Hi, we need a survey and patrol drone for crews who map coasts, pipelines and forest from places with no runway. Think of a fixed-wing aircraft that takes off and lands vertically, carrying 50 kg of sensors. We're a start-up and I want the first three with users next season, so they must be able to open it and mend it in the field. After that we'll build about 40 a year.

It has to survey at 120 km/h and stay up for four hours with the full 50 kg. Allow two minutes of hovering per flight. Our permit stops at 150 kg take-off mass. It and everything inside must hold at 3.8 g, and a bad landing on rough grass can put three times its weight on the front or the back alone. It flies in rain and dust, so IP54. The sensor pods exist already: up to 700 mm long and 220 mm deep, hung under the belly by M6 cross-bolts at 100 mm pitch, in two rows 120 mm apart.

Rigged, it must pass a 7 m hangar door. Taken apart, it goes in a van with a load bay 2.6 m long and 1.7 m wide, and two people put it together on site with hand tools. The maker is a light fabrication shop that's good with sheet, tube and plastics. They have no room for laying up composites and nobody trained for it, and only a few fitters, so keep hand finishing low.

**Design reasoning**

## What 150 kg asks for

Coordinates: x along the span, y aft from near the wing's root leading edge, z up from the ground.

- **Hover:** 150 × 9.81 = 1,472 N, or 368 N at each of four lift stations.
- **Cruise at 120 km/h:** with an assumed lift-to-drag ratio of 10, drag is 147 N. At 60% propeller efficiency that is 8.2 kW at the shaft.
- **Pull-up:** 3.8 g puts 2,800 N on each half wing.
- **Landing:** 3 × 1,472 = 4,415 N on two feet.

## Two power plants or one

| Option | Sum | Verdict |
|---|---|---|
| Battery only | 8.2 kW × 4 h = 33 kWh, over 170 kg at 0.19 kWh/kg | heavier than the aircraft |
| Engine drives everything | hover needs about 32 kW at the shaft; the engine has 24 kW | can't lift |
| Battery lifts, petrol cruises | 10.2 kg of battery, small engine | chosen |

The hover power is the ideal 23.7 kW for the four discs, divided by 0.75.

Each station could have one rotor. At 8.5 kW and the same 75%, one 914 mm rotor lifts (0.75 × 8,500 × 1.27)^⅔ ≈ 403 N. That leaves only 35 N for climb and control, so each station has an upper and a lower rotor. They turn opposite ways, and their torques cancel.

## Keeping nine propellers apart

Two booms at x ±725 carry the stations at y -730 and 1,100. A pusher propeller turns between the booms at y 1,090. With 914 mm discs behind as well, the upper ones would cut 24 mm into a 610 mm pusher disc. Behind I take 813 mm, with wider and steeper blades, which leaves 24 mm between blade mid-planes. That is tight, because both sets turn during transition.

An inverted V closes the booms at the rear. Two fins and a tailplane would need a third panel. The V's two panels steer in pitch and yaw with one servo each.

## A wing spar through the fuel tank

The half wings could bolt to the pod's sides. The root moment at 3.8 g is 2,490 N × 1.14 m = 2.84 kN m, which across 67 mm of spar depth means 42 kN on the bolts. Instead, a 50 mm carbon joiner runs through the pod to x ±798, with a 25 mm one behind it. The tank has a moulded tunnel for each. The main joiner sees 2.84 kN m / 6,030 mm³ = 470 MPa, so its fibre must run mostly lengthwise.

Outboard of the joiner the spar caps carry the bending. At x 800, 1.62 kN m over 59 mm gives 27 kN in a 25.8 × 4 mm cap: 265 MPa, against about 450 for 7075.

Unequal lift in front and behind twists the wing. The main joiner's sleeve, wound at 45° and bonded to root rib and boom rib, takes that twist.

## Booms, legs and payload

Each boom is a 70 × 1.5 mm tube with a bonded sleeve where the wing bolts pass. A front pair lifts an estimated 667 N. At the sleeve's end that gives 667 × 735 / 5,410 = 91 MPa, against 240 for 6061.

Vertical landing needs no wheels. Two bent bows stand under the tank bay's end bulkheads and also hold the payload rails. A landing at 3 × weight springs a bow by about 30 mm. With 253 mm under the rails' screws, a 220 mm pod would then hang 3 mm above the ground, so the legs give 353 mm: I allow 100 mm for tussocks. As the legs lean out, the bow's walls are 3 mm thick; at 2.5 mm they would see 438 MPa of 450. The rails are 120 mm apart, with seven cross-holes at 100 mm. With 50 kg at 3.8 g hung at mid-length, a rail sees 208 MPa against 240.

## Torque at each axis

| Axis | Needs | Has |
|---|---|---|
| Lift rotors, 8 | about 11 N m in hover (estimate) | 12 N m rated, 18 peak |
| Pusher | 8.2 kW | 27 N m at 7,000 rpm = 19.8 kW |
| Ailerons, ±20° | 2.0 N m at 140 km/h: 930 Pa × 0.070 m² × 0.062 m × 0.5 | 5 N m |
| Ruddervators, ±25° | 1.4 N m, same sum | 5 N m |
| Throttle, 75° | 0.04 N m of shaft friction: 68 N of suction × 0.2 × 3 mm | 0.6 N m |

The lift motors drive directly, on two ball bearings each. Servo arm and horn are both 38 mm, so the ratio is 1.

## Skins without lay-up

At 40 aircraft a year, formed plastic over a frame replaces laminate. The frame carries the bending, and the skins help against twist.

| Pieces | Material | Process | What it asks of the shape |
|---|---|---|---|
| Pod and wing skins, 1.6 and 1.1 mm | polycarbonate | vacuum forming | parting on the chord plane, 2° draft on the pod |
| Light ribs, webs, frames, stringers | birch plywood | laser | flat, self-locating slots |
| Spar caps, wing frames | 7075 | laser | flat outlines |
| Root, boom and end ribs | 6061 | milling | corner radii for the cutter |
| Booms | 6061 tube | sawing, jig drilling, one end bored | round holes only |
| Motor clamps | 6061 | extrusion, drilled | one section, eight alike |
| Ailerons, ruddervators | polycarbonate | extrusion, slotted | one profile for all four |
| Nacelles, pylons, winglets | PA12 | powder sintering | winglet split to fit the chamber |
| Tank | HDPE | rotomoulding | drafted tunnels |
| Bows | 7075 box | bent soft, then aged | one large radius |

Petrol attacks polycarbonate, so the pod is painted fuel-proof inside too. Engine, motors, controllers, servos, propellers, carbon tubes and avionics are bought, except the power board.

## Current, fuel and water

Four packs in series give 89 V. Hover draws 32 kW / 0.85 / 89 V ≈ 420 A through a 700 A fuse and a contactor. Each side has its own 350 A fuse, and its leads run past the tank, through the wing's nose and down into the boom. Connectors at wing, boom and tail mate as the pieces slide together.

Two bulkheads wall the tank bay off from the sealed avionics in front and the engine behind. Tank bay and engine bay drain through the belly. A pump feeds a header tank, and that feeds the carburettor.

## Building and rigging

The tank is leak-tested, then the frames slide over it and the whole goes into the belly. Wings are built up in their lower skins. On site, the joiners go through the pod, then wings, tips, booms and tail slide on. Fourteen fasteners lock them: four M5 screws, eight M8 boom bolts and two M5 tail bolts. Hatch and rear cover unscrew for batteries and engine electrics. Each aileron and ruddervator servo comes out with its own flush hatch.

## Check against the brief

| Target | Verdict |
|---|---|
| 150 kg take-off | met only by limiting fuel. The budget is 75 kg without fuel and payload; my tally of pieces is nearer 85.5 kg, to be weighed |
| Four hours with 50 kg | missed at 85.5 kg: 14.5 kg of fuel at 8.2 kW × 0.5 kg/kWh = 4.1 kg/h lasts 3.5 h. At 75 kg it would be 6.1 h. The aircraft must shed at least 85.5 − (150 − 50 − 4 × 4.1) = 1.9 kg, plus what climb, reserve and wider-set booms take, first from the 47 L tank, which is twice what four hours need. Halving its 0.8 m² of 3 mm side wall saves only 1.1 kg, so a smaller engine must give the rest; cruise takes a third of its 24 kW |
| 120 km/h | to be flown; stall is near 102 km/h, with a lift coefficient of 1.3 on 2.3 m². Survey speed is only 1.18 times that, where 1.3 is usual, so the autopilot holds bank to 20°, where stall is near 105 km/h, and starts the lift rotors below 110 km/h, at the cost of hover time. Only half a minute of that is spare, and once it is used the aircraft breaks off and flies home |
| Two minutes' hover | 2.5 min from 80% of 1.95 kWh; to be tested |
| 3.8 g | to be tested: caps and rails hold on paper, but the joiner and its ribs need a proof load, and the mounts of packs, tank and engine have still to be worked out |
| 3 × weight on one bow | to be tested: the bow sees 2,207 N × 347 mm / 1,980 mm³ = 387 MPa of 450, and the leg posts' screws in the plywood bulkhead need a drop test, also with sideways drift |
| IP54 | to be tested: the avionics bay is sealed, but the lift motors' bells are open, and motors and servos must first be specified for rain and dust |
| Sensor pod | met when standing: 353 mm under the lowest screw heads, 830 mm between them. A landing at 3 × weight leaves 353 − 30 − 220 = 103 mm under the pod; to be tested on rough grass |
| 7 m door | met: 6.0 m span |
| Van | each piece fits: pod with engine 2.3 m long, tail 1.5 m wide; packing them all at once is to be tried |
| Two people, hand tools | 14 fasteners if the propellers stay on the booms; to be tried |
| Mending in the field | missed for the tank: bonded frames and saddle shut it in, and a way out must be drawn. Missed too for pitot, rangefinder, aerial, compasses and satellite receivers, which are glued in and need screws. Batteries, servos and engine electrics unscrew |
| Few fitters | not shown: the frame is bonded and the skins are painted, and those hours must be added up |
| First three next season | not assured while the changes named here are undrawn |

Weak spots, all of them still open:
- **Mass:** it comes first, as it costs the endurance.
- **Lift motors:** they hover close to their rated torque; the estimated 11 N m is to be measured on a stand, and if it proves to be over 12 N m, larger motors must replace them.
- **Propeller gap:** the 24 mm must be checked with the booms flexing. The booms must move apart until no flexing lets the blades meet; the van leaves the 1.5 m tail 0.2 m for that, and past x 798 the joiners and their sleeves must grow too. The model below still lacks this, the changes for mending and the smaller tank and engine, and it can't be released until gap and mass are settled and the stall guard is flown.
- **Longerons:** an M6 thread in 8 mm tube leaves a 1 mm wall, so those screws get only 3 N m. That presses each tube's end on the firewall with about 2.5 kN, or 114 MPa on the 22 mm² left, against 240. The engine's pull at 3.8 g must be worked out before release; if it would part them, the tubes need thicker ends and tighter screws.

design.py (build123d, millimetres) builds the pieces and their assembly, and ends with product, the parts list, where each made piece names the folder of its shop programs. Its other words: bodies: what moves as one, the first standing still; joins: how the copies of a body hold; joints: a tree, each at 0 in the pose drawn; loops: pins that close a linkage; cables: drawn only; order: each copy with the way it comes from, and how far; show: about six seconds of the product at work; carries: the load of its use; yearly: how many are made in a year; spec: the ratings, loads, sizes and flows of such a product; drives: what moves each axis; tools: tool points with their payload; balances: it walks, flies, swims or balances. Part 1 of 5:

FILE: design.py
"""Petrol-electric VTOL survey aircraft: eight lift rotors, a pusher, twin booms and an inverted-V tail."""

import math
from bisect import bisect
from functools import cache, partial

from build123d import *


# x runs along the span, y aft, z up. Pod and wing are drawn about the wing's chord plane, which is also their mould parting.
SEMI_SPAN = 3000
WING_Z = 610
BOND = 0.15  # glue line
SEAM = 0.5
TRIM = 0.09  # a formed skin is trimmed so far short of its parting and of its neighbours
PLY, THICK_PLY, BULKHEAD_PLY = 4, 6, 9

# Wing: a NACA four-digit thickness form, fuller above the chord than below it
ROOT_LEADING, ROOT_CHORD = 15, 545
SWEEP, TAPER = 0.055, 0.093  # per mm of span
UPPER, LOWER = 0.18, -0.10
SKIN = 1.1
EDGE_LAP = 4  # the upper skin laps the lower one by so much at the trailing edge
ROOT_X, TIP_JOINT_X, WINGLET_X = 232, 2260, 2750
# root fillet: x, and how far it reaches ahead of and behind the wing
FILLET_ROWS = [(110, 66, 78), (130, 46, 52), (150, 28, 30), (170, 14, 14), (190, 5, 5), (211, 1, 1), (ROOT_X, 0, 0), (253, 0, 0)]
# winglet: x, rise, leading edge, trailing edge, cant
WINGLET_ROWS = [(2800, 1, 171, 459, 4), (2853, 9, 185, 474, 14), (2901, 26, 214, 498, 27), (2942, 54, 272, 528, 40),
                (2972, 90, 362, 562, 53), (2990, 131, 474, 598, 65), (SEMI_SPAN - 2, 172, 596, 632, 74)]
WINGLET_LIE = Rot(0, 0, -6) * Rot(0, 20, 0)  # as it lies in the printer's chamber
PRINT_WALL, FOOT_WALL = 1.5, 2.2

# Wing structure
SPAR_CHORD = 0.3
CAP_T, CAP_ROOT, CAP_TIP, CAP_SINK = 4, 32, 10, SKIN + 0.25
JOINERS = [(240, 9.5, 50, 42), (365, 6.5, 25, 21)]  # y, z, outside and bore of the main and the rear joiner
# The main sleeve is wound at 45 degrees and bonded to root rib and boom rib: it is the torque tube that holds the boom in pitch, with 14 kN m/rad
SLEEVE_D, JOINER_PLAY, JOINER_REACH, LEAD_IN = (54, 28), 0.15, 797.8, 0.8
# Stringers lie at parts of the chord, and leave no panel of the upper skin wider than 70. The spar alone carries the limit load of 3.8 g
STRINGER_T, UPPER_STRINGERS, LOWER_STRINGERS, LONG_STRINGER = 3, (0.1, 0.19, 0.46, 0.58, 0.72), (0.46, 0.58, 0.72), 0.58
NOSE_STRIP_T, NOSE_STRIP_DEPTH = 0.8, 14  # a strip laps both skins behind each leading edge
RIB_NOSE = NOSE_STRIP_DEPTH + 1.5
STUB_RIB_T, FITTING_RIB_T, BOOM_RIB_T = 6, 10, 14
INNER_RIB_X, STOP_RIB_X, BREAK_RIB_X, MIDDLE_RIB_X, HATCH_RIB_X, OUTER_RIB_X = 475, 800, 1120, 1400, 1716, 1970
INNER_WEB_T, OUTER_WEB_T, WEB_T = 18, 6, 3  # the spar's webs, of which the inner is two plies, and the web ahead of a hinge
WEB_LAP, CLEAT = 8, (30, 20, 40)  # how deep a rib is let into the spar's web; the blocks at the inner web's ends
LASER_PLAY = 0.3  # of a tube, pin or tab in a laser-cut hole
PIN_D, PIN_Z, ROOT_PIN_Y, TIP_PIN_Y, LAND_Z = 14, 8, 302, 195, -8
PIN_PLAY, PIN_CHAMFER, PIN_NECK, PIN_GROOVE = 0.05, 0.8, 7.5, 5.2
SPAR_TUBE_D, SPAR_TUBE_WALL, TAIL_SPAR_WALL = 25, 1.5, 1
TIP_SPAR_Y, TIP_SPAR_Z, TIP_SPAR_X = 290, 5.5, (1960, 2778)
PLUG, PLUG_Y, PLUG_Z, SOCKET_NOTCH = (38, 30), 120, 9, 37  # the root's connectors are oblong, which clocks them
SERVO_LEAD_Y, SERVO_LEAD_X = 305, 960
COMPASS, COMPASS_WINDOW, COMPASS_Z = (24, 30, 13.7), (310, 385), 4  # in the end rib, far from the lift current

# Control surfaces: one profile for ailerons and ruddervators
FLAP_CHORD, FLAP_NOSE, FLAP_EDGE, FLAP_WALL = 62, 8.6, 0.8, 1.0
FLAP_WEDGE = math.degrees(math.asin((FLAP_NOSE - FLAP_EDGE) / FLAP_CHORD))
COVE, FLAP_GAP = 10, 2  # the skins end this far ahead of the hinge
AILERON_X, AILERON_LENGTH, AILERON_Z, AILERON_DROOP = 1691, 1130, 2.8, 2.6
AILERON_HINGES, RUDDER_HINGES = (-480, -160, 160, 480), (-330, -110, 110, 330)
AILERON_RANGE, RUDDER_RANGE, THROTTLE_RANGE = 20, 25, 75
HINGE_WIRE, HINGE_SLOT, SLOT_END, TAB_T, TAB_H, TAB_EYE = 3, 5, 9, 4, 8, 3.1
ARM, LINK, BLADE_T, BALL_W = 38, 120, 4.8, 7  # a parallelogram under the surface
SERVO_L, SERVO_W, SERVO_OFFSET, SERVO_HOLES, SERVO_SEAT = 60, 24, 15, 74, -16
ARM_SLOT = (44, 10)

# Each servo stands on a flush hatch under the surface; sizes are from its shaft, in the plane of its arm
SERVO_HATCH, SERVO_HATCH_X, SERVO_HATCH_R, SERVO_HATCH_SCREWS = (82, 102), -26, 5, (70, 90)
SERVO_DEPTH, SERVO_CROWN, SERVO_LEDGE, SERVO_FRAME_TOP, SERVO_LAP, SERVO_POST = 17.8, 1800, 3.6, 8, 7, 6
AILERON_SERVO, RUDDER_SERVO = (3.4, 5.5), (0, 2.8)  # how far the rod and the hatch slope against the surface's chord

# Pod: y, half width, depth, height, fullness below and above
NOSE_Y, POD_END = -1180, 875
POD_ROWS = [(NOSE_Y, 0, 0, 0, 2.4, 2.2), (-1150, 69, 84, 52, 2.4, 2.2), (-1100, 110, 130, 83, 2.5, 2.2), (-1030, 146, 163, 110, 2.6, 2.2),
            (-950, 172, 181, 129, 2.8, 2.2), (-850, 192, 189, 145, 3.0, 2.2), (-750, 202, 190, 152, 3.2, 2.2), (-620, 206, 190, 150, 3.5, 2.3),
            (-500, 203, 190, 139, 3.7, 2.5), (-380, 194, 190, 120, 3.9, 2.8), (-250, 181, 190, 102, 4, 3.1), (-100, 170, 190, 94, 4, 3.2),
            (200, 153, 190, 88, 4, 3.2), (550, 133, 190, 81, 4, 3.2), (900, 113, 190, 74, 4, 3.2)]
POD_WALL = 1.6
ROOT_BLEND = 7
POD_DRAFT = math.tan(math.radians(2))
HATCH_SEAM, COVER_SEAM = -290, 520
SCOOP_Y, SCOOP_Z, SCOOP_HOLE, AIR_HOLE_Y = (795, 868), -88, 20, 820
AIR_OUTLET_D, AIR_OUTLET_Y = 36, 660  # in the engine bay's floor, which it also drains
DRAIN_D, DRAIN_Y = 6, (-222, -32, 168, 390, 556)  # one for each room of the tank bay
SCOOP_ROWS = [(0, 19, 24), (0.35, 20, 23), (0.7, 15, 15), (1, 7, 5)]  # part of the length, half height, how far it stands out

# Pod structure
NOSE_FRAME_Y, BAY_FRAME_Y, FRONT_BULKHEAD_Y, REAR_BULKHEAD_Y = -950, -630, -290, 590
CRADLE_Y, CRADLE_TOP = (-210, -20), -105
TANK_PLAY, LINER_SQUEEZE = 3.2, 1.3  # foam lines each frame, and takes up the tank's tolerance and its swelling
SEAM_STRIP_Y, SEAM_STRIP = (-285, -10), (6, 12)
WING_FRAME_Y, WING_FRAME_T, FIREWALL_T = (180, 402), 8, 3
FIREWALL_FRAME_T, FIREWALL_RIM = 12, 15
ARM_SCREW_Z = ((-9, 29), (-4, 14))  # where the stub rib is screwed to each wing frame
PAD_T, PAD_GAP, PAD_Z, PAD_SIZE = 15, 11, -40, (120, 80)
TANK_Y = (FRONT_BULKHEAD_Y + BULKHEAD_PLY / 2 + PAD_GAP, REAR_BULKHEAD_Y - BULKHEAD_PLY / 2 - PAD_GAP)
TANK_ENDS = ((163, 173, 73), (114, 173, 57))  # half width, depth and height in front and behind: 47 L with the header tank
TANK_FULLNESS, TANK_WALL, TANK_EDGE, TUNNEL_PLAY, TUNNEL_MOUTH, TUNNEL_DRAFT = (3.7, 3.1), 3, 22, 4, 7, math.tan(math.radians(1.5))
BAFFLE_Y, BAFFLE_Z, BAFFLE = 80, -55, (12, 150)  # a moulded slot through the tank, which breaks the fuel's surge
FILLER_Y, FILLER_D, FILLER_SEAL_D, FILLER_FLANGE = -60, 42, 50, 60  # a flush cap in the pod's back
PICKUP_Z, PICKUP_D, PICKUP_Y = -100, 12, 150
VENT_VALVE_Y, VENT_VALVE_D, VENT_X, VENT_Y, HOSE_D = 20, 20, -35, 640, 7.5
HEADER, HEADER_Z = (0, 0, 120, 160, 80), -20  # on the back of the rear bulkhead
LONGERON_D, LONGERON_WALL, LONGERON_HOLE, LONGERON_TAP, LONGERON_SEAT = 8, 1.5, 8.5, 18, 4
ARM_TAP, POST_TAP, LEG_TAP, BOOM_TAP = 14, 14, 24, 26  # depths of the blind tapped holes
LONGERONS = [((141, -152), (88, -146)), ((131, 71), (83, 51))]  # x, z at the front bulkhead and at the firewall
FLOOR_Z, FLOOR_HALF, FLOOR_NOSE, ENGINE_DECK_HALF, DECK_TAB = -130, 145, 100, 82, 60
DECK_Z = FLOOR_Z + PLY
SILL_W, SILL_Z, SHELF_Y = 24, -8, -1050
SEAL_W, SEAL_SQUEEZE, COAMING_W = 4, 1.3, 3.8
HATCH_LUG_Y, COVER_LUG_Y, LUG_Z, LUG_TILT = (-980, -720, -440), (650, 810), 14, 6
PACK, PACK_Y, PACKS, PACK_GAP = (61, 206, 91), -800, 4, 5  # foam fills the gap on every side, and takes up the packs' tolerance
TRAY_T, TRAY_LIP, POST_H, POST_AF, PAD_SQUEEZE, PAD_W = 1.5, 22, PACK[2] + PACK_GAP, 8, 2, 18
SEPARATOR_T, SEPARATOR_GAP = 3, 2
PACK_X = [(k - (PACKS - 1) / 2) * (PACK[0] + SEPARATOR_GAP) for k in range(PACKS)]
PACK_POSTS = [(s * (PACK_X[-1] + (PACK[0] + POST_AF) / 2 + PACK_GAP), PACK_Y + y) for s in (-1, 1) for y in (-55, 55)]
DECK_POSTS = [(x, y) for x in (-133, 133) for y in (-590, -440)]
DAMPER, ENGINE_MOUNT = (15, 15, 4, 10, 5), (40, 20, 8, 20, 10)  # diameter, height, thread, stud, tapped depth
AVIONICS_Z = DECK_Z + POST_H + DAMPER[1]
AVIONICS_DECK, AVIONICS_Y, DROP_Y = (290, 200), -515, -465
BOARD, BOARD_AT, BOARD_HOLES, BOARD_T, SPACER_H = (76, 120), (-80, -515), (68, 112), 1.6, 6
EAR_T, EAR_D = 3, 12
# bought boxes: x, y, width, length, height; each has an ear at two opposite corners
FUSE, CONTACTOR, BUS_BLOCK = (PACK_X[0], -577, 30, 70, 52), (PACK_X[0], -500, 56, 56, 62), (0, -390, 90, 80, 60)
AUTOPILOT, RADIO = (0, -555, 46, 90, 28), (78, -555, 56, 84, 22)
FUEL_PUMP, IGNITION, GENERATOR_BOX = (0, 720, 34, 80, 36), (-50, 720, 50, 80, 26), (50, 720, 50, 90, 40)
BACKUP, GNSS_AT = (20, -590, 36, 106, 48), ((78, -462), (0, -1095))
BELLY_FITTINGS = {"Pitot": (-740, 8), "Rangefinder": (-570, 24), "Aerial": (-395, 8)}  # y, hole
SWITCH_Y, SWITCH_HOLE = {"Arming switch": -1075, "Master switch": -1030}, 6.2  # under the nose, where a hand is clear of every propeller
BOARD_PLUGS = {"backup": (-14, -50), "radio": (12, -50), "autopilot": (30, -28), "switch": (30, 0), "contactor": (30, 24),
               "engine": (-27, 18), "ignition": (-21, 35), "left": (-16, 49), "right": (12, 49), "buses": (30, 41)}
HARNESS_HOLE, HARNESS_RISE, BUSH_WALL, BUSH_L = 10, 11.5, 0.9, 10
POWER_LANES, SIGNAL_LANE, HARNESS_X, LANE_X = (-92, -75), -60, (-45, 45, 0), 171
FIREWALL_LEADS = [(0, -112), (-86, -45), (86, -45), (24, -25), (86, -85)]

# Legs
BOW_FLAT, BOW_R, BOW_BEND, BOW_LEG = 142, 250, 84, 158.5  # wing, booms and engine stand as high as the legs make them
BOW_T, BOW_W, BOW_WALL, BOW_CORNER = 20, 50, 3, 5
LEG_POST, LEG_POST_X, LEG_POST_H, LEG_SCREW_Z = 20, 60, 64, (36, 54)
BOW_Y = (FRONT_BULKHEAD_Y - (BULKHEAD_PLY + LEG_POST) / 2, REAR_BULKHEAD_Y + (BULKHEAD_PLY + LEG_POST) / 2)
# Each bow is clamped between two saddles and the payload rails. Its lower wall, which a landing stretches, is undrilled; dowels enter the upper one
SADDLE_T, SADDLE_L, SADDLE_DOWEL_Y, LEG_SLEEVE_D = 10, 82, 15, 10
POST_SEAL, POST_SEAL_T, POST_SEAL_SQUEEZE = 29, 4, 1.2
LEG_BOLT_Y = [s * (BOW_W + LEG_SLEEVE_D + 0.4) / 2 for s in (-1, 1)]
BOW_TOP = WING_Z + FLOOR_Z - LEG_POST_H - SADDLE_T
RAIL, RAIL_WALL, RAIL_CORNER, RAIL_PITCH = (20, 25), 2, 3, 100

# Booms
BOOM_X, BOOM_Z, BOOM_D, BOOM_WALL = 725, 540, 70, 1.5
STATION_Y, BOOM_OVERHANG = (-730, 1100), 65
BOOM_BOLT_Y, CRUSH_D, CRUSH_WALL, BOOM_PLUG_D = (85, 165, 290, 330), 12, 1.5, 25
DOUBLER_D, DOUBLER_WALL, DOUBLER_Y = 73, 1.3, (5, 395)  # a bonded sleeve doubles the boom where it is drilled and bent most
BOOM_PLUG_FOOT, BOOM_PLUG_FLANGE, BOOM_PLUG_SCREWS = 28, (26, 45, 3), 36
PYLON_ROWS = [(-64, 8, 29), (-42, 14, 32), (-24, 30, 40), (-10, 47, 49), (1, 62, 55)]  # z, nose, half width
PYLON_WIDEST, PYLON_END = 170, 384
CLAMP_L, CLAMP_W, CLAMP_WALL, CLAMP_EAR, CLAMP_GAP, MOTOR_Z = 116, 100, 3, 6, 1, 42
CLAMP_BOLTS, MOTOR_BOLTS, LEAD_HOLE, LEAD_Y, DOWEL_Y, DOWEL_HOLE, DOWEL_PASS = (88, 100), 44, 16, 30, -15, 4.98, 5.2
# nacelle: distance toward the wing from the motor's axis, half width, half height, fullness
NACELLE_ROWS = [(-35, 72, 55, 2.6), (0, 75, 56, 2.6), (35, 73, 55, 2.6), (75, 61, 50, 2.4), (120, 44, 41, 2.1), (160, 37.5, 37.5, 2)]
NACELLE_NOSE = [(-118, 0, 0, 2.2), (-110, 29, 23, 2.2), (-95, 48, 38, 2.3), (-70, 63, 50, 2.5)]
NACELLE_TAIL = [(-150, 30, 30, 2), (-115, 42, 39, 2.1), (-75, 60, 50, 2.4)]
NACELLE_SCREWS, NACELLE_GAP, NACELLE_RIB_Y, NACELLE_RIB_T, BELL_PLAY = (43, 74), 0.8, 64.5, 2.5, 2.5
MOTOR_D, MOTOR_H, SHAFT_D, PROP_BOLTS = 120, 52, 15, 32
HUB_D, HUB_H, PLATE_T, PROP_ANGLE = 62, 18, 4, 55
ROTOR_TURN = {"upper": 1, "lower": -1}  # the lower propeller is of the other hand, and turns against the upper one's swirl
FRONT_PROP_D = 914
REAR_PROP_D, PUSHER_D = 813, 610  # at 914 and 711 the rear discs cut the pusher's disc
# blade: part of the radius, chord, angle, thickness
LIFT_BLADE = [(0.04, 34, 8, 0.36), (0.13, 54, 15, 0.2), (0.28, 92, 22, 0.11), (0.5, 86, 18, 0.09), (0.75, 66, 14, 0.08), (0.92, 48, 11, 0.08), (1, 34, 10, 0.08)]
# The smaller rear blades are wider and steeper, so that a rear pair lifts about as much as a front pair
REAR_BLADE = [(0.04, 34, 8, 0.36), (0.13, 59, 17, 0.19), (0.28, 101, 24, 0.1), (0.5, 95, 20, 0.09), (0.75, 73, 16, 0.08), (0.92, 53, 13, 0.08), (1, 37, 12, 0.08)]
# At 7,000 rpm the pusher takes 28 N m standing and 35 N m at 30 m/s, so the engine cannot overspeed
PUSHER_BLADE = [(0.06, 36, 20, 0.5), (0.18, 54, 36, 0.27), (0.36, 76, 41, 0.14), (0.6, 78, 32, 0.1), (0.82, 66, 26, 0.08), (1, 38, 22, 0.08)]
ESC_L, ESC_W, ESC_TOP, ESC_FROM_STATION, ESC_HOLES = 130, 44, -8, (230, 410), 100
ESC_SUPPLY, ESC_SIGNAL, ESC_PHASE = (12, 50), (17, 25), (6, -18)  # its sockets: x, y of two on top; length and z of one at the end

# Tail
TAIL_BOOM_D, TAIL_BOOM_WALL, TAIL_BOOM_Y = 50, 1.2, (1185, 2075)
COUPLING_Y = STATION_Y[1] + BOOM_OVERHANG
COUPLING_D, COUPLING_SPIGOT, COUPLING_L, LOCK_BOLT_Y, LOCK_BOLT_HOLE, LOCK_SLEEVE_D = 56, 80, 110, 1262, 5.3, 7.5
BOOM_SEAT = 67.5  # the boom's end is bored for the coupling
TAIL_ANGLE, APEX_HALF = 47.5, 50
TAIL_LEADING, TAIL_CHORD, TAIL_THICK = 1670, 370, 0.11
TAIL_PANEL = (110, 900)  # along the slope from the boom's axis
TAIL_SPAR_Y, TAIL_BLOCK, TAIL_SOCKET, TAIL_SPAR_SHORT, TAIL_LEAD, TAIL_LEAD_HOLE = 1762, 38.4, 45, 5, -152, 12
TAIL_RIB_X, APEX_SCREW, APEX_SCREW_Z = 28, 22, 20
TAIL_SLOPE = (BOOM_X - APEX_HALF) / math.cos(math.radians(TAIL_ANGLE))
APEX_Z = BOOM_Z + TAIL_SLOPE * math.sin(math.radians(TAIL_ANGLE))
PANEL_LENGTH = TAIL_PANEL[1] - TAIL_PANEL[0]
RUDDER_LENGTH = PANEL_LENGTH - 2 * FLAP_GAP
RUDDER_Y = TAIL_LEADING + TAIL_CHORD - FLAP_CHORD

# Engine, about the middle of its mounting face
ENGINE_Z, ENGINE_BOLTS, ENGINE_PLATE = 560, 120, 6
ENGINE_Y = POD_END + ENGINE_MOUNT[1]
CYLINDER_Y, STACK_X, STACK_Z, STACK_H, CRANK_D = 68, 54, 48, 170, 25
PUSHER_SEAT, PUSHER_HUB, PUSHER_BOLTS = 180, 30, 44
THROTTLE_Z, THROTTLE_SEAT, THROTTLE_HOLES, STACK_SCREWS = -84, 44, (-26, 12), 76

DATUM = Pos(0, 0, WING_Z)
ON_BASE = (Align.CENTER, Align.CENTER, Align.MIN)
HANGING = (Align.CENTER, Align.CENTER, Align.MAX)
CUT = Mode.SUBTRACT


# ---------------------------------------------------------------- curves and bodies that the pieces are cut from

def between(rows, x):
    """The other columns of rows at x, on curves that pass through the rows and never overshoot them."""
    k = min(max(bisect([r[0] for r in rows], x) - 1, 0), len(rows) - 2)
    step = rows[k + 1][0] - rows[k][0]
    t = (x - rows[k][0]) / step

    def slope(i, column):
        p, q = ((rows[j + 1][column] - rows[j][column]) / (rows[j + 1][0] - rows[j][0]) for j in (max(i - 1, 0), min(i, len(rows) - 2)))
        return 2 * p * q / (p + q) if p * q > 0 else 0

    return [(1 + 2 * t) * (1 - t) ** 2 * rows[k][c] + t * t * (3 - 2 * t) * rows[k + 1][c]
            + t * (1 - t) * step * ((1 - t) * slope(k, c) - t * slope(k + 1, c)) for c in range(1, len(rows[0]))]


def rounded_size(rows, y, wall, sizes):
    """A row of a body with a round nose, at y; its first sizes are taken in by wall, square to the surface."""
    table = [(math.sqrt(r[0] - rows[0][0]), *r[1:]) for r in rows]
    at = lambda v: between(table, math.sqrt(max(v - rows[0][0], 0)))
    row = at(y)
    if wall:
        around = [(at(y + wall * math.sin(a)), wall * math.cos(a)) for a in map(math.radians, range(-90, 91, 5))]
        row[:sizes] = [min(r[c] - across for r, across in around) for c in range(sizes)]
    return row


def nose_stations(start, end, count):
    """Places for sections that crowd toward a round nose."""
    return [start + (end - start) * ((k + 0.5) / (count + 0.5)) ** 2 for k in range(count + 1)]


def arch(half, high, fullness=2.0, draft=0.0, base=0.0):
    """Half a superellipse from +x over its crown to -x. It hangs below if high is negative, and leans in by draft."""
    rise, turns, points = high - base, [math.pi * k / 20 for k in range(21)], []
    for a in turns:
        c, s = math.cos(a), abs(math.sin(a))
        r = (abs(c) ** fullness + s ** fullness) ** (-1 / fullness)
        points.append(Vector((half - draft * abs(rise) * s * r) * c * r, base + rise * s * r))
    return Edge.make_spline(points, [Vector(-draft * abs(rise), rise), Vector(-draft * abs(rise), -rise)], parameters=turns, scale=False)


def arch_width(half, high, fullness, draft, z):
    return (half - draft * abs(z)) * (1 - abs(z / high) ** fullness) ** (1 / fullness)


def closed(edge, skirt=0.0):
    """A half section shut along its base, or by a drafted skirt that reaches to the level given."""
    a, b = edge @ 0, edge @ 1
    out = math.copysign(0.1 * skirt, b.X - a.X)
    corners = [b, Vector(b.X + out, skirt), Vector(a.X - out, skirt), a] if skirt else [b, a]
    return Wire([edge, *(Edge.make_line(p, q) for p, q in zip(corners, corners[1:]))])


def across(y):
    """The plane square to the pod's length at y."""
    return Plane.XZ.offset(-y)


def naca(root):
    """Half thickness of the four-digit form at the square root of the chord fraction, and its slope."""
    terms = ((1.4845, 1), (-0.63, 2), (-1.758, 4), (1.4215, 6), (-0.518, 8))
    return sum(a * root ** p for a, p in terms), sum(a * p * root ** (p - 1) for a, p in terms)


def foil_edge(nose, length, thick, wall=0.0, end=1.0, blunt=0.0, sink=0.0):
    """One surface of an aerofoil from its nose to the fraction end of its chord, taken in by wall."""
    side, points = math.copysign(1, thick), []
    for k in range(21):
        root = math.sqrt(end) * k / 20
        height, slope = naca(root)
        way = Vector(2 * root, abs(thick) * slope).normalized()
        z = abs(thick) * length * height + blunt * root ** 2 - wall * way.X - sink * max(1 - k / 3, 0)
        points.append(Vector(nose + length * root ** 2 + wall * way.Y, side * z))
    return Edge.make_spline(points, parameters=[k / 20 for k in range(21)])


def aerofoil(nose, length, upper, lower, wall=0.0, end=1.0, blunt=0.0):
    """A whole section, cut off square at the fraction end of its chord."""
    top, bottom = (foil_edge(nose, length, thick, wall, end, blunt) for thick in (upper, lower))
    return Wire([top, Edge.make_line(top @ 1, bottom @ 1), bottom])


def leading(x):
    return ROOT_LEADING + SWEEP * x


def chord(x):
    return ROOT_CHORD - TAPER * x


def spar_y(x):
    return leading(x) + SPAR_CHORD * chord(x)


def hinge_y(x):
    return leading(x) + chord(x) - FLAP_CHORD


def surface(x, y, thick):
    """Height of the wing's upper or lower surface."""
    return thick * chord(x) * naca(math.sqrt((y - leading(x)) / chord(x)))[0]


def foil_half(nose, length, thick, wall, skirt):
    return closed(foil_edge(nose, length, thick, wall, sink=0.3 * bool(skirt)), -math.copysign(skirt, thick))


def wing_half(x0, x1, thick, wall=0.0, skirt=0.0):
    """The wing above or below its chord plane; with wall and skirt, the room in that skin."""
    return Solid.make_loft([Plane.YZ.offset(x) * foil_half(leading(x), chord(x), thick, wall, skirt) for x in (x0, x1)], ruled=True)


def tail_half(reach, wall=0.0, skirt=0.0):
    return Solid.make_loft([Plane.YZ.offset(x) * foil_half(TAIL_LEADING - RUDDER_Y, TAIL_CHORD, TAIL_THICK, wall, skirt) for x in (-reach, reach)], ruled=True)


def skin_point(x, part, thick):
    """The inside of a wing skin at that part of the chord, a glue line off it, and the way in from there."""
    height, slope = naca(math.sqrt(part))
    inward = Vector(0, abs(thick) * slope, -math.copysign(2 * math.sqrt(part), thick)).normalized()
    return Vector(x, leading(x) + part * chord(x), thick * chord(x) * height) + inward * (SKIN + BOND), inward


def pod_size(y, wall=0.0):
    return rounded_size(POD_ROWS, y, wall, 3)


def centre_line_place(y, side):
    """The pod's crown (1) or keel (-1) at y, z pointing out of the skin."""
    level = lambda v: pod_size(v)[2 if side > 0 else 1]
    return spot((0, y, side * level(y)), (0, level(y - 1) - level(y + 1), 2 * side), (1, 0, 0))


def pod_arch(y, side, wall=0.0, base=0.0):
    half, depth, height, below, above = pod_size(y, wall)
    return arch(half, *((height, above) if side > 0 else (-depth, below)), POD_DRAFT, base)


def pod_width(y, z, wall=0.0):
    half, depth, height, below, above = pod_size(y, wall)
    return arch_width(half, *((height, above) if z > 0 else (depth, below)), POD_DRAFT, z)


def belly_z(x, y):
    half, depth, _, below, _ = pod_size(y)
    return -depth * (1 - abs(x / (half - POD_DRAFT * depth)) ** below) ** (1 / below)


@cache
def pod_half(side, wall=0.0, skirt=0.0):
    """The pod above (1) or below (-1) its parting; with wall and skirt, the room in that shell."""
    stations = nose_stations(NOSE_Y + wall, POD_ROWS[-1][0], 40)
    half = Solid.make_loft([across(y) * closed(pod_arch(y, side, wall, -0.3 * side * bool(skirt)), -side * skirt) for y in stations])
    return half if skirt else half.split(across(POD_END))


def wing_stub(side, wall, skirt):
    sections = [Plane.YZ.offset(x) * foil_half(leading(x) - ahead, chord(x) + ahead + behind, UPPER if side > 0 else LOWER, wall, 0.9 * skirt)
                for x, ahead, behind in FILLET_ROWS]
    return Solid.make_loft(sections).split(Plane.YZ.offset(ROOT_X - TRIM + skirt), Keep.BOTTOM)


@cache
def pod_with_stubs(side, wall=0.0, skirt=0.0):
    """That half with both wing roots, which flare into it."""
    stub = wing_stub(side, wall, skirt)
    return pod_half(side, wall, skirt).fuse(stub, stub.mirror(Plane.YZ))


def pod_profile(y, thickness, wall=POD_WALL + BOND):
    """The outline of a frame at y, taken at its smaller face."""
    y += math.copysign(thickness / 2, y - BAY_FRAME_Y)
    return Face(Wire([pod_arch(y, 1, wall), pod_arch(y, -1, wall)]))


def pod_plan(z, wall, end, blunt=3):
    """The plan of the nose at height z, back to end."""
    stations = nose_stations(NOSE_Y + wall, end, 24)[2:]
    right = [Vector(pod_width(y, z, wall), y) for y in stations]
    points = [*right[::-1], Vector(0, NOSE_Y + wall + blunt), *(Vector(-p.X, p.Y) for p in right)]
    return Face(closed(Edge.make_spline(points, parameters=[math.copysign(math.sqrt((p.Y - NOSE_Y - wall) / (end - NOSE_Y)), -p.X) * bool(p.X) for p in points])))


def tank_size(y, wall=0.0):
    share = (y - TANK_Y[0]) / (TANK_Y[1] - TANK_Y[0])
    return [a + (b - a) * share - wall for a, b in zip(*TANK_ENDS)]


def tank_profile(y, wall=0.0):
    half, depth, height = tank_size(y, wall)
    return Wire([arch(half, height, TANK_FULLNESS[1], POD_DRAFT), arch(half, -depth, TANK_FULLNESS[0], POD_DRAFT)])


@cache
def tank_body(wall=0.0):
    """A straight taper whose two ends are rounded off."""
    ends = []
    for y, way in zip(TANK_Y, (-1, 1)):
        start, radius = y - way * TANK_EDGE, TANK_EDGE - wall
        rims = [(start + way * radius * math.sin(a), TANK_EDGE - radius * math.cos(a)) for a in map(math.radians, range(0, 81, 16))]
        rims[-1] = (y - way * wall, rims[-1][1])
        ends.append([across(v) * tank_profile(v, inset) for v, inset in rims])
    return Solid.make_loft([e[0] for e in ends], ruled=True).fuse(*(Solid.make_loft(e) for e in ends))


def spot(at, axis=(0, 0, 1), x=None):
    """The place whose z points along axis."""
    return Location(Plane(origin=at, z_dir=axis, x_dir=x))


def flipped(v):
    v = Vector(v)
    return Vector(-v.X, v.Y, v.Z)


def twin(place, mirrors="x"):
    """The same place on the left, for a piece that is symmetric along its own x, y or z."""
    p = Plane(place)
    return spot(flipped(p.origin), flipped(p.z_dir) * (-1 if mirrors == "z" else 1), flipped(p.x_dir) * (-1 if mirrors == "x" else 1))


def both(*places, mirrors="x"):
    """Places on the right, then the same on the left."""
    return [*places, *(twin(p, mirrors) for p in places)]


def bore(d, depth, *places):
    """Holes that start at each place and run against its z."""
    with Locations(*places):
        Cylinder(d / 2, depth, align=HANGING, mode=CUT)


def circles(d, *centres):
    with Locations(*centres):
        Circle(d / 2, mode=CUT)


def countersinks(d, head, depth, *places):
    """Holes for ISO 10642 screws, whose heads' tops lie at the places."""
    bore(d, depth, *places)
    with Locations(*places):
        Cone(d / 2, head / 2, (head - d) / 2, align=HANGING, mode=CUT)
        Cylinder(head / 2, 2, align=ON_BASE, mode=CUT)


def square(a, b=None):
    return [(i * a / 2, j * (b or a) / 2) for i in (-1, 1) for j in (-1, 1)]


def ring_of(count, d, start=0):
    return [(d / 2 * math.cos(a), d / 2 * math.sin(a)) for a in (math.radians(start + 360 * k / count) for k in range(count))]


def left_hand(part):
    with BuildPart() as left:
        add(part.mirror(Plane.YZ))
    return left.part


HINGE_SWEEP = math.degrees(math.atan(SWEEP - TAPER))
HINGE_LINE = DATUM * Pos(AILERON_X, hinge_y(AILERON_X), AILERON_Z) * Rot(0, 0, HINGE_SWEEP)
AILERON = HINGE_LINE * Rot(-AILERON_DROOP, 0, 0)
TAIL = Pos(BOOM_X, 0, BOOM_Z) * Rot(0, TAIL_ANGLE, 0)  # x runs down the right panel to the boom's axis
RUDDER = TAIL * Pos(-sum(TAIL_PANEL) / 2, RUDDER_Y, 0)
BOOM = Pos(BOOM_X, 0, BOOM_Z)
ENGINE = Pos(0, ENGINE_Y, ENGINE_Z)
RIB = Location(Plane.YZ)
FILLER = centre_line_place(FILLER_Y, 1)
FILLER_SEAT = FILLER * Pos(0, 0, tank_size(FILLER_Y)[2] - pod_size(FILLER_Y)[2])
VENT_SEAT = spot((0, VENT_VALVE_Y, tank_size(VENT_VALVE_Y)[2]), (0, TANK_ENDS[0][2] - TANK_ENDS[1][2], TANK_Y[1] - TANK_Y[0]), (1, 0, 0))
SWITCHES = {name: centre_line_place(y, -1) for name, y in SWITCH_Y.items()}
COMPASS_PLACE = Pos(TIP_JOINT_X - SEAM - COMPASS[0] / 2, sum(COMPASS_WINDOW) / 2, COMPASS_Z)
SERVO_HATCH_MIDDLE = Pos(SERVO_HATCH_X, -SERVO_OFFSET, -SERVO_DEPTH)  # on the skin's outer face


def servo_place(rod_slope, hatch_slope):
    """A servo's shaft, from its surface's hinge."""
    return Rot(rod_slope, 0, 0) * Pos(0, -LINK, 0) * Rot(hatch_slope - rod_slope, 0, 0)


def servo_opening(flap_place, slopes):
    """The opening for a servo's hatch, seen square to the chord."""
    middle = flap_place * servo_place(*slopes) * SERVO_HATCH_MIDDLE
    along = (middle * Pos(1, 0, 0)).position - middle.position
    outline = RectangleRounded(*(v + 2 * SEAM for v in SERVO_HATCH), SERVO_HATCH_R + SEAM, mode=Mode.PRIVATE)
    return Pos(middle.position.X, middle.position.Y) * Rot(0, 0, math.degrees(math.atan2(along.Y, along.X))) * outline


def lug_place(y, wall):
    """A cover screw's seat on the right flank, x pointing out of the skin."""
    flare = (pod_width(y + 1, LUG_Z, wall) - pod_width(y - 1, LUG_Z, wall)) / 2
    return Pos(pod_width(y, LUG_Z, wall), y, LUG_Z) * Rot(0, 0, -math.degrees(math.atan(flare)))


def cover_screws(stations):
    return both(*(lug_place(y, POD_WALL) * Rot(0, 90 - LUG_TILT, 0) * Pos(0, 0, POD_WALL + BOND) for y in stations), mirrors="y")


# ---------------------------------------------------------------- skins

def trim(side):
    split(bisect_by=Plane.XY.offset(math.copysign(TRIM, side)), keep=Keep.TOP if side > 0 else Keep.BOTTOM)


def belly_openings():
    """Openings for the leg posts, the belly's fittings, two vents and the drains"""
    posts = [("a leg post", Pos(s * LEG_POST_X, y) * RectangleRounded(LEG_POST + 2.5, LEG_POST + 2.5, 2.5)) for s in (-1, 1) for y in BOW_Y]
    fittings = [(f"the {name.lower()}", Pos(0, y) * Circle(d / 2)) for name, (y, d) in BELLY_FITTINGS.items()]
    vents = [("the tank's vent", Pos(VENT_X, VENT_Y) * Circle(HARNESS_HOLE / 2)), ("the cooling air", Pos(0, AIR_OUTLET_Y) * Circle(AIR_OUTLET_D / 2))]
    drains = [("a drain", Pos(0, y) * Circle(DRAIN_D / 2)) for y in DRAIN_Y]
    return [(name, sketch.face()) for name, sketch in posts + fittings + vents + drains]


def belly_body(top, wall=0.0, skirt=0.0):
    """The lower half of the pod up to the level top, with a blend under each wing root."""
    body = pod_with_stubs(-1, wall, skirt).split(Plane.XY.offset(top), Keep.BOTTOM)
    creases = [e for e in body.edges() if e.center().Z < -10 and 0 < e.center().Y < ROOT_CHORD and 100 < abs(e.center().X) < 200]
    return body.fillet(ROOT_BLEND + wall, creases)


def make_belly():
    openings = [Pos(0, 0, FLOOR_Z) * face for _, face in belly_openings()]
    with BuildPart() as belly:
        add(belly_body(-TRIM))
        add(belly_body(BOND, POD_WALL, 2), mode=CUT)
        extrude(Sketch(openings), amount=-100, mode=CUT)
        bore(SCOOP_HOLE, 2 * ROOT_X, spot((ROOT_X, AIR_HOLE_Y, SCOOP_Z), (1, 0, 0)))
        bore(SWITCH_HOLE, 6, *(place * Pos(0, 0, 2) for place in SWITCHES.values()))
    return belly.part


@cache
def make_right_air_scoop():
    """It is open in front, and blows on the electronics in the engine bay."""
    def body(wall):
        rows = [(SCOOP_Y[0] + part * (SCOOP_Y[1] - SCOOP_Y[0]) - 2 * wall, half - wall, proud - wall) for part, half, proud in SCOOP_ROWS]
        return Solid.make_loft([spot((pod_width(y, SCOOP_Z) - 8, y, SCOOP_Z), (0, 1, 0), (0, 0, 1)) * closed(arch(half, proud + 8, 2.4, base=-wall)) for y, half, proud in rows])

    with BuildPart() as scoop:
        add(body(0))
        add(body(PRINT_WALL + 0.5), mode=CUT)
        add(pod_half(-1).moved(Pos(0.1, 0, 0)), mode=CUT)
    return scoop.part


def make_left_air_scoop():
    return left_hand(make_right_air_scoop())


def upper_shell(shape, y0, y1, lugs=()):
    with BuildPart() as shell:
        add(shape(1))
        add(shape(1, POD_WALL, 2), mode=CUT)
        with Locations((0, (y0 + y1) / 2, TRIM)):
            Box(3 * ROOT_X, y1 - y0, 200, align=ON_BASE, mode=Mode.INTERSECT)
        if lugs:
            bore(4.5, 10, *(p * Pos(0, 0, 3) for p in cover_screws(lugs)))
    return shell.part


def make_hatch():
    return upper_shell(pod_half, NOSE_Y - 10, HATCH_SEAM - SEAM, HATCH_LUG_Y)


def make_wing_saddle():
    with BuildPart() as saddle:
        add(upper_shell(pod_with_stubs, HATCH_SEAM, COVER_SEAM))
        bore(FILLER_D + 1, 6, FILLER * Pos(0, 0, 2))
    return saddle.part


def make_rear_cover():
    return upper_shell(pod_with_stubs, COVER_SEAM + SEAM, POD_END + 10, COVER_LUG_Y)


def edge_strip(x0, x1):
    """What is routed off a lower skin's trailing edge, where it would run out to nothing."""
    corners = [(x, leading(x) + chord(x) + y) for x, y in ((x0 - 8, -EDGE_LAP), (x1 + 8, -EDGE_LAP), (x1 + 8, 8), (x0 - 8, 8))]
    return Polygon(*corners, align=None, mode=Mode.PRIVATE)


def wing_skin_openings(thick):
    """What is routed out of a wing skin, seen from above: the aileron's bay, and underneath the ways for servo, bolts and plug."""
    hatch = servo_opening(DATUM.inverse() * AILERON, AILERON_SERVO)
    with BuildSketch() as openings:
        with Locations(Pos(AILERON_X, hinge_y(AILERON_X)) * Rot(0, 0, HINGE_SWEEP)):
            with Locations((-AILERON_LENGTH / 2 - FLAP_GAP, -COVE)):
                RectangleRounded(AILERON_LENGTH + 30, FLAP_CHORD + 30, 3.5, align=Align.MIN)
        if thick < 0:
            add([hatch, edge_strip(ROOT_X, BREAK_RIB_X + 20)])
            with Locations(*((BOOM_X, y) for y in BOOM_BOLT_Y)):
                Circle(CRUSH_D / 2 + 0.5)
            with Locations((BOOM_X, PLUG_Y)):
                Circle(BOOM_PLUG_D / 2 + 1)
            with Locations((ROOT_X, ROOT_PIN_Y), (TIP_JOINT_X, TIP_PIN_Y)):
                SlotCenterToCenter(FITTING_RIB_T, 10)
    return openings.sketch


def wing_skin(x0, x1, thick, openings=None):
    with BuildPart() as skin:
        add(wing_half(x0 + TRIM, x1 - TRIM, thick))
        add(wing_half(x0 - 2, x1 + 2, thick, SKIN, 2), mode=CUT)
        trim(thick)
        if openings:
            extrude(openings, amount=60, both=True, mode=CUT)
    return skin.part


@cache
def make_right_upper_skin():
    return wing_skin(ROOT_X, TIP_JOINT_X, UPPER, wing_skin_openings(UPPER))


@cache
def make_right_lower_skin():
    return wing_skin(ROOT_X, TIP_JOINT_X, LOWER, wing_skin_openings(LOWER))


@cache
def make_right_upper_tip_skin():
    return wing_skin(TIP_JOINT_X, WINGLET_X, UPPER)


@cache
def make_right_lower_tip_skin():
    return wing_skin(TIP_JOINT_X, WINGLET_X, LOWER, edge_strip(TIP_JOINT_X, WINGLET_X))


def make_left_upper_skin():
    return left_hand(make_right_upper_skin())


def make_left_lower_skin():
    return left_hand(make_right_lower_skin())


def make_left_upper_tip_skin():
    return left_hand(make_right_upper_tip_skin())


def make_left_lower_tip_skin():
    return left_hand(make_right_lower_tip_skin())


@cache
def make_outer_tail_skin():
    with BuildPart() as skin:
        add(tail_half(PANEL_LENGTH / 2 - TRIM))
        add(tail_half(PANEL_LENGTH / 2 + 2, SKIN, 2), mode=CUT)
        trim(1)
        split(bisect_by=across(-COVE))
    return skin.part


@cache
def make_left_inner_tail_skin():
    hatch = servo_opening(Location(), RUDDER_SERVO)
    with BuildPart() as skin:
        add(make_outer_tail_skin())
        extrude(hatch, amount=40, mode=CUT)
    return skin.part


def make_right_inner_tail_skin():
    return left_hand(make_left_inner_tail_skin())


# Nose strips lie with their leading edge along x and their nose up
WING_NOSE_X, TIP_NOSE_X = (ROOT_X + FITTING_RIB_T + 1, TIP_JOINT_X - FITTING_RIB_T - 1), (TIP_JOINT_X + THICK_PLY + 1, WINGLET_X - THICK_PLY - 1)
NOSE_FACES = (SKIN + BOND, SKIN + BOND + NOSE_STRIP_T)
TAIL_NOSE = spot((0, TAIL_LEADING - RUDDER_Y, 0), (0, -1, 0), (1, 0, 0))


def nose_place(ends):
    x = sum(ends) / 2
    return spot((x, leading(x), 0), (SWEEP, -1, 0), (1, SWEEP, 0))


def wing_nose(ends, wall, reach):
    """The front of the wing, taken in by wall, as far back as reach."""
    back = nose_place(ends).inverse()
    return Solid.make_loft([back * Plane.YZ.offset(x).location * aerofoil(leading(x), chord(x), UPPER, LOWER, wall, reach / chord(x))
                            for x in (ends[0] - reach, ends[1] + reach)], ruled=True)


def tail_nose(wall, reach):
    section = aerofoil(TAIL_LEADING - RUDDER_Y, TAIL_CHORD, TAIL_THICK, -TAIL_THICK, wall, reach / TAIL_CHORD)
    return Solid.make_loft([TAIL_NOSE.inverse() * Plane.YZ.offset(s * (PANEL_LENGTH / 2 + reach)).location * section for s in (-1, 1)], ruled=True)


def nose_strip(nose, length):
    with BuildPart() as strip:
        add(nose(NOSE_FACES[0], NOSE_STRIP_DEPTH + 4))
        add(nose(NOSE_FACES[1], NOSE_STRIP_DEPTH + 8), mode=CUT)
        Box(length, 80, NOSE_STRIP_DEPTH, align=HANGING, mode=Mode.INTERSECT)
    return strip.part


@cache
def make_right_nose_strip():
    return nose_strip(partial(wing_nose, WING_NOSE_X), WING_NOSE_X[1] - WING_NOSE_X[0])


@cache
def make_right_tip_nose_strip():
    return nose_strip(partial(wing_nose, TIP_NOSE_X), TIP_NOSE_X[1] - TIP_NOSE_X[0])


def make_left_nose_strip():
    return left_hand(make_right_nose_strip())


def make_left_tip_nose_strip():
    return left_hand(make_right_tip_nose_strip())


def make_tail_nose_strip():
    return nose_strip(tail_nose, PANEL_LENGTH - 2)


WINGLET_SECTIONS = [(WINGLET_X, 0, leading(WINGLET_X), leading(WINGLET_X) + chord(WINGLET_X), 0), *WINGLET_ROWS]
WINGLET_BREAK = WINGLET_SECTIONS[-3]  # the printer's chamber ends here, and the point is a piece of its own


def winglet_place(x, z, nose, tail, cant):
    return Pos(x, 0, z) * Rot(0, -cant, 0)


def winglet_section(row, *shape):
    return winglet_place(*row) * RIB * aerofoil(row[2], row[3] - row[2], UPPER, LOWER, *shape)


def winglet_body(place):
    return Solid.make_loft([place * winglet_section(row, 0, 1, 0.5) for row in WINGLET_SECTIONS])


@cache
def make_right_winglet():
    lie = WINGLET_LIE * Pos(-WINGLET_X, 0, 0)
    hollow = [(WINGLET_X - 1, *WINGLET_SECTIONS[0][1:]), *WINGLET_SECTIONS[1:-1]]
    socket = lie * spot((TIP_SPAR_X[1] + 1, TIP_SPAR_Y, TIP_SPAR_Z), (1, 0, 0), (0, 1, 0))
    with BuildPart(mode=Mode.PRIVATE) as room:
        add(Solid.make_loft([lie * winglet_section(row, PRINT_WALL + 0.1, 0.86, 0.5) for row in hollow]))
        with Locations(socket * Pos(0, 0, 3)):
            Box(SPAR_TUBE_D + 6, 80, 60, align=HANGING, mode=CUT)
    with BuildPart() as winglet:
        add(winglet_body(lie))
        add(room.part, mode=CUT)
        split(bisect_by=Plane(lie * winglet_place(*WINGLET_BREAK) * RIB), keep=Keep.BOTTOM)
        bore(SPAR_TUBE_D + 0.3, 40, socket)
    return winglet.part


@cache
def make_right_winglet_point():
    back = winglet_place(*WINGLET_BREAK).inverse()
    inside = Solid.make_loft([back * winglet_section(row, PRINT_WALL + 0.7, 0.8, 0.5) for row in WINGLET_SECTIONS[-3:-1]], ruled=True)
    nose, length = WINGLET_BREAK[2], WINGLET_BREAK[3] - WINGLET_BREAK[2]
    with BuildPart() as point:
        add(winglet_body(back))
        split(bisect_by=Plane.YZ)
        add(inside.split(Plane.YZ.offset(2)).split(Plane.YZ.offset(36), Keep.BOTTOM), mode=CUT)
        extrude(RIB * Face(aerofoil(nose, length, UPPER, LOWER, PRINT_WALL + 0.5, 0.55, 0.5)), amount=4, dir=(-1, 0, 0))  # a spigot
        with BuildSketch(Plane.YZ), Locations((nose + 0.33 * length, 3.5)):
            SlotOverall(0.3 * length, 14)
        extrude(amount=4, both=True, mode=CUT)
    return point.part


def make_left_winglet():
    return left_hand(make_right_winglet())


def make_left_winglet_point():
    return left_hand(make_right_winglet_point())


def tail_section(wall=PRINT_WALL):
    """The hollow section of the tail's sintered ends, with a block for the spar."""
    with BuildSketch() as section:
        add(Face(aerofoil(TAIL_LEADING, TAIL_CHORD, TAIL_THICK, -TAIL_THICK, blunt=0.5)))
        add(Face(aerofoil(TAIL_LEADING, TAIL_CHORD, TAIL_THICK, -TAIL_THICK, wall, 0.9, 0.5)), mode=CUT)
        with Locations((TAIL_SPAR_Y, 0)):
            Rectangle(SPAR_TUBE_D + 5, TAIL_BLOCK)
        with Locations((RUDDER_Y, 0)):
            Rectangle(HINGE_WIRE + 1, 2 * FLAP_NOSE - 3)  # a web, which stops the hinge wire
        circles(SPAR_TUBE_D - 2, (TAIL_SPAR_Y, 0))
    return section.sketch


def make_tail_foot():
    with BuildPart() as foot:
        extrude(RIB * tail_section(FOOT_WALL), amount=TAIL_PANEL[0], dir=(-1, 0, 0))
        bore(SPAR_TUBE_D + 0.3, TAIL_PANEL[0], spot((0, TAIL_SPAR_Y, 0), (1, 0, 0), (0, 1, 0)))
        bore(TAIL_BOOM_D + 0.2, 2 * TAIL_CHORD, spot((0, TAIL_BOOM_Y[1], 0), (0, 1, 0), (1, 0, 0)))
    return foot.part


APEX_SCREW_PLACE = Pos(-TAIL_PANEL[1] - APEX_SCREW, TAIL_SPAR_Y, 0)  # from the boom's axis; a screw there locks the spar in the apex
APEX_SCREW_HEAD, APEX_SCREW_NUT = Pos(0, 0, -APEX_SCREW_Z) * Rot(180, 0, 0), Pos(0, 0, APEX_SCREW_Z)


def make_tail_apex():
    slope, mitre = (Pos(APEX_HALF, 0, 0) * Rot(0, angle, 0) for angle in (TAIL_ANGLE, TAIL_ANGLE / 2))
    reach = TAIL_SLOPE - TAIL_PANEL[1]
    section = tail_section()
    with BuildPart(mode=Mode.PRIVATE) as arm:
        extrude(slope * Pos(reach, 0, 0) * RIB * section, amount=reach + APEX_HALF, dir=-Plane(slope).x_dir)
        split(bisect_by=Plane(mitre * RIB))
        bore(SPAR_TUBE_D + 0.3, TAIL_SOCKET + 1, slope * spot((reach, TAIL_SPAR_Y, 0), (1, 0, 0), (0, 1, 0)))
        lock = slope * Pos(TAIL_SLOPE, 0, 0) * APEX_SCREW_PLACE
        countersinks(4.3, 8.96, 2 * APEX_SCREW_Z, lock * APEX_SCREW_HEAD)
        bore(5, 8, lock * APEX_SCREW_NUT * Pos(0, 0, 2))
    with BuildPart() as apex:
        extrude(RIB * section, amount=2 * APEX_HALF, both=True)
        for place in both(mitre * RIB, mirrors="z"):
            split(bisect_by=Plane(place), keep=Keep.BOTTOM if place.position.X > 0 else Keep.TOP)
        add([arm.part, arm.part.mirror(Plane.YZ)])
    return apex.part


def make_tail_cap():
    radius, spigot = TAIL_BOOM_D / 2, TAIL_BOOM_D / 2 - TAIL_BOOM_WALL - 0.1
    with BuildPart() as cap:
        with BuildSketch(Plane.XZ):
            Circle(radius)
            Circle(radius - 3, mode=CUT)
            Rectangle(radius, radius, align=Align.MIN, mode=Mode.INTERSECT)
            Polygon((radius - 3, 0), (radius - 3, -12), (spigot - 0.6, -12), (spigot, -11), (spigot, 0), align=None)
        revolve()
    return cap.part

@cache
def make_right_pylon():
    def plan(z, nose, half, wall=0.0):
        return Pos(0, PYLON_WIDEST, z) * Wire([arch(half - wall, end - PYLON_WIDEST, 2.6) for end in (PYLON_END - wall, nose + 2 * wall)])

    reach = [(PYLON_ROWS[0][0] - 1, *PYLON_ROWS[0][1:]), *PYLON_ROWS[1:-1], (PYLON_ROWS[-1][0] + 1, *PYLON_ROWS[-1][1:])]
    wing = [Plane.YZ.offset(x) * aerofoil(leading(BOOM_X + x), chord(BOOM_X + x), UPPER, LOWER, -0.35) for x in (-80, 80)]
    with BuildPart(mode=Mode.PRIVATE) as room:
        add(Solid.make_loft([plan(*row, 2.2) for row in reach]))
        with Locations(*((0, y, 0) for y in BOOM_BOLT_Y)):  # bosses and webs that carry the boom
            Cylinder(CRUSH_D - 1, 200, mode=CUT)
            Box(200, 2.5, 200, mode=CUT)
    with BuildPart() as pylon:
        add(Solid.make_loft([plan(*row) for row in PYLON_ROWS]))
        add(room.part, mode=CUT)
        add(Solid.make_loft(wing, ruled=True), mode=CUT)
        bore(DOUBLER_D + 0.1, 2 * PYLON_END, spot((0, PYLON_END + 10, BOOM_Z - WING_Z), (0, 1, 0), (0, 0, -1)))
        bore(CRUSH_D + 0.3, 100, *((0, y, 10) for y in BOOM_BOLT_Y))
    return pylon.part


def make_left_pylon():
    return left_hand(make_right_pylon())


def nacelle_half(rows, outlet=None):
    """The upper half of a nacelle, y toward the wing. The lower half is the same piece turned over."""
    def body(wall):
        start, middle, end = rows[0][0], NACELLE_ROWS[0][0], rows[-1][0] - 8 * wall
        stations = [middle + (end - middle) * k / 13 for k in range(14)]
        if outlet is None:
            sizes = [(y, *rounded_size(rows, y, wall, 2)) for y in nose_stations(start + wall, middle, 10)[:-1] + stations]
        else:
            start += 6 * wall
            sizes = [(y, *between(rows, y)) for y in [start + (middle - start) * k / 7 for k in range(7)] + stations]
            sizes = [(y, half - wall, high - wall, n) for y, half, high, n in sizes]
        return Solid.make_loft([across(y) * closed(arch(half, high, n, base=-bool(wall) / 2)) for y, half, high, n in sizes])

    x, y = NACELLE_SCREWS
    with BuildPart(mode=Mode.PRIVATE) as fittings:
        with GridLocations(0, 2 * NACELLE_RIB_Y, 1, 2):  # two ribs that seat on the boom, each with a notch that lets water by
            Box(200, NACELLE_RIB_T, 200)
        with Locations((0, 0, MOTOR_Z)):
            Box(8, 200, 100, align=ON_BASE, mode=CUT)
        with GridLocations(CLAMP_BOLTS[0], 2 * NACELLE_RIB_Y - 9, 2, 2):  # four keys over the corners of the motor clamp
            Box(8, 9, 2 * CLAMP_EAR + 7)
        Box(CLAMP_W + 1, CLAMP_L + 0.6, 2 * CLAMP_EAR + CLAMP_GAP + 0.6, mode=CUT)
        with GridLocations(2 * x, 2 * y, 2, 2):  # screw bosses
            Cylinder(4.5, 200)
    with BuildPart(mode=Mode.PRIVATE) as room:
        add(body(PRINT_WALL))
        add(fittings.part, mode=CUT)
    with BuildPart() as half:
        add(body(0))
        add(room.part, mode=CUT)
        split(bisect_by=Plane.XY.offset(NACELLE_GAP / 2))
        bore(BOOM_D, rows[-1][0] + NACELLE_RIB_Y + 3, spot((0, rows[-1][0] + 1, 0), (0, 1, 0), (0, 0, -1)))
        if outlet:
            bore(outlet, 40, spot((0, rows[0][0] - 1, 0), (0, -1, 0), (0, 0, -1)))
        bore(MOTOR_D + 2 * BELL_PLAY, 60, (0, 0, 80))
        bore(3.3, 60, (x, -y, 59), (x, y, 59))
        bore(6.2, 60, (x, -y, 65), (x, y, 65))
        bore(2.3, 14, *(spot((-x, j, 0), (0, 0, -1)) for j in (-y, y)))
    return half.part


def make_front_nacelle_half():
    return nacelle_half(NACELLE_NOSE + NACELLE_ROWS)


def make_rear_nacelle_half():
    return nacelle_half(NACELLE_TAIL + NACELLE_ROWS, COUPLING_D)


# ---------------------------------------------------------------- inside the pod

def longeron_at(ends, y):
    share = (y - FRONT_BULKHEAD_Y) / (POD_END - FRONT_BULKHEAD_Y)
    return [a + (b - a) * share for a, b in zip(*ends)]


def longeron_line(ends):
    """Its two ends on the right side."""
    return [Vector(x, y, z) for y in (FRONT_BULKHEAD_Y - BULKHEAD_PLY / 2 + 0.5, POD_END - FIREWALL_T) for x, z in [longeron_at(ends, y)]]


def longeron_place(ends):
    """Its rear end, where z runs on aft and x leans away from the pod's axis."""
    front, rear = longeron_line(ends)
    way = (rear - front).normalized()
    return spot(rear, way, Vector(0, 1, 0) - way * way.Y)


LONGERON_LEAN = round(Plane(longeron_place(LONGERONS[0])).z_dir.get_angle(Vector(0, 1, 0)), 1)


def harness_z(y):
    return tank_size(y)[2] + HARNESS_RISE


def longeron_holes(y, d=LONGERON_HOLE):
    circles(d, *((s * x, z) for x, z in (longeron_at(ends, y) for ends in LONGERONS) for s in (-1, 1)))


def harness_holes(y):
    circles(HARNESS_HOLE, *((x, harness_z(y)) for x in HARNESS_X))


def box_ears(*boxes):
    """The screw places of bought boxes."""
    return [(x + s * (width - EAR_D) / 2, y + s * (length + EAR_D) / 2) for x, y, width, length, _ in boxes for s in (-1, 1)]


def open_frame(y, top=SILL_Z, gap=BOND + TRIM):
    """A U that carries floor and sill, or its foot alone."""
    with BuildSketch(mode=Mode.PRIVATE) as bay:
        add(pod_profile(y, THICK_PLY, SILL_W - 2))
        with Locations((0, FLOOR_Z)):
            Rectangle(500, 300, align=(Align.CENTER, Align.MIN), mode=Mode.INTERSECT)
    with BuildPart() as frame:
        with BuildSketch():
            add(pod_profile(y, THICK_PLY, POD_WALL + gap))
            add(bay.sketch, mode=CUT)
            with Locations((0, top)):
                Rectangle(500, 300, align=(Align.CENTER, Align.MIN), mode=CUT)
            with Locations((0, FLOOR_Z - 23)):
                SlotOverall(120, 22, mode=CUT)
        extrude(amount=THICK_PLY / 2, both=True)
    return frame.part


def make_nose_frame():
    return open_frame(NOSE_FRAME_Y)


def make_bay_frame():
    return open_frame(BAY_FRAME_Y)


def make_battery_bearer():
    return open_frame(PACK_Y, FLOOR_Z, BOND)


def cradle(y):
    """It carries the front of the tank on the belly and the lower longerons."""
    with BuildPart() as frame:
        with BuildSketch():
            add(pod_profile(y, THICK_PLY))
            add(Face(tank_profile(y - THICK_PLY / 2, -TANK_PLAY)), mode=CUT)
            with Locations((0, CRADLE_TOP)):
                Rectangle(500, 300, align=(Align.CENTER, Align.MIN), mode=CUT)
            longeron_holes(y)
        extrude(amount=THICK_PLY / 2, both=True)
    return frame.part


def make_front_cradle():
    return cradle(CRADLE_Y[0])


def make_rear_cradle():
    return cradle(CRADLE_Y[1])


def tank_liner(y, thickness, top=None):
    """Closed-cell, fuel-proof foam on the edge of a frame."""
    with BuildPart() as liner:
        with BuildSketch():
            add(Face(tank_profile(y - thickness / 2, -TANK_PLAY)))
            add(Face(tank_profile(y - thickness / 2, LINER_SQUEEZE)), mode=CUT)
            if top:
                with Locations((0, top)):
                    Rectangle(500, 300, align=(Align.CENTER, Align.MIN), mode=CUT)
        extrude(amount=thickness / 2, both=True)
    return liner.part


def make_front_cradle_liner():
    return tank_liner(CRADLE_Y[0], THICK_PLY, CRADLE_TOP)


def make_rear_cradle_liner():
    return tank_liner(CRADLE_Y[1], THICK_PLY, CRADLE_TOP)


def make_front_frame_liner():
    return tank_liner(WING_FRAME_Y[0], WING_FRAME_T)


def make_rear_frame_liner():
    return tank_liner(WING_FRAME_Y[1], WING_FRAME_T)


def make_seam_strip():
    """It laps belly and saddle behind their seam."""
    width, height = SEAM_STRIP
    stations = [SEAM_STRIP_Y[0] + (SEAM_STRIP_Y[1] - SEAM_STRIP_Y[0]) * k / 8 for k in range(9)]
    edge = [(pod_width(y, height / 2, POD_WALL + TRIM), y) for y in stations]
    with BuildPart() as strip:
        with BuildSketch():
            with BuildLine():
                outer, inner = Spline(*edge), Spline(*((x - width, y) for x, y in edge))
                Line(outer @ 0, inner @ 0)
                Line(outer @ 1, inner @ 1)
            make_face()
        extrude(amount=height / 2, both=True)
    return strip.part


HEADER_Y = REAR_BULKHEAD_Y + BULKHEAD_PLY / 2
HEADER_SCREWS = [(x, HEADER_Z + z) for z, x in box_ears(HEADER)]
LEG_SCREWS = [(s * LEG_POST_X, FLOOR_Z - LEG_POST_H + z) for s in (-1, 1) for z in LEG_SCREW_Z]
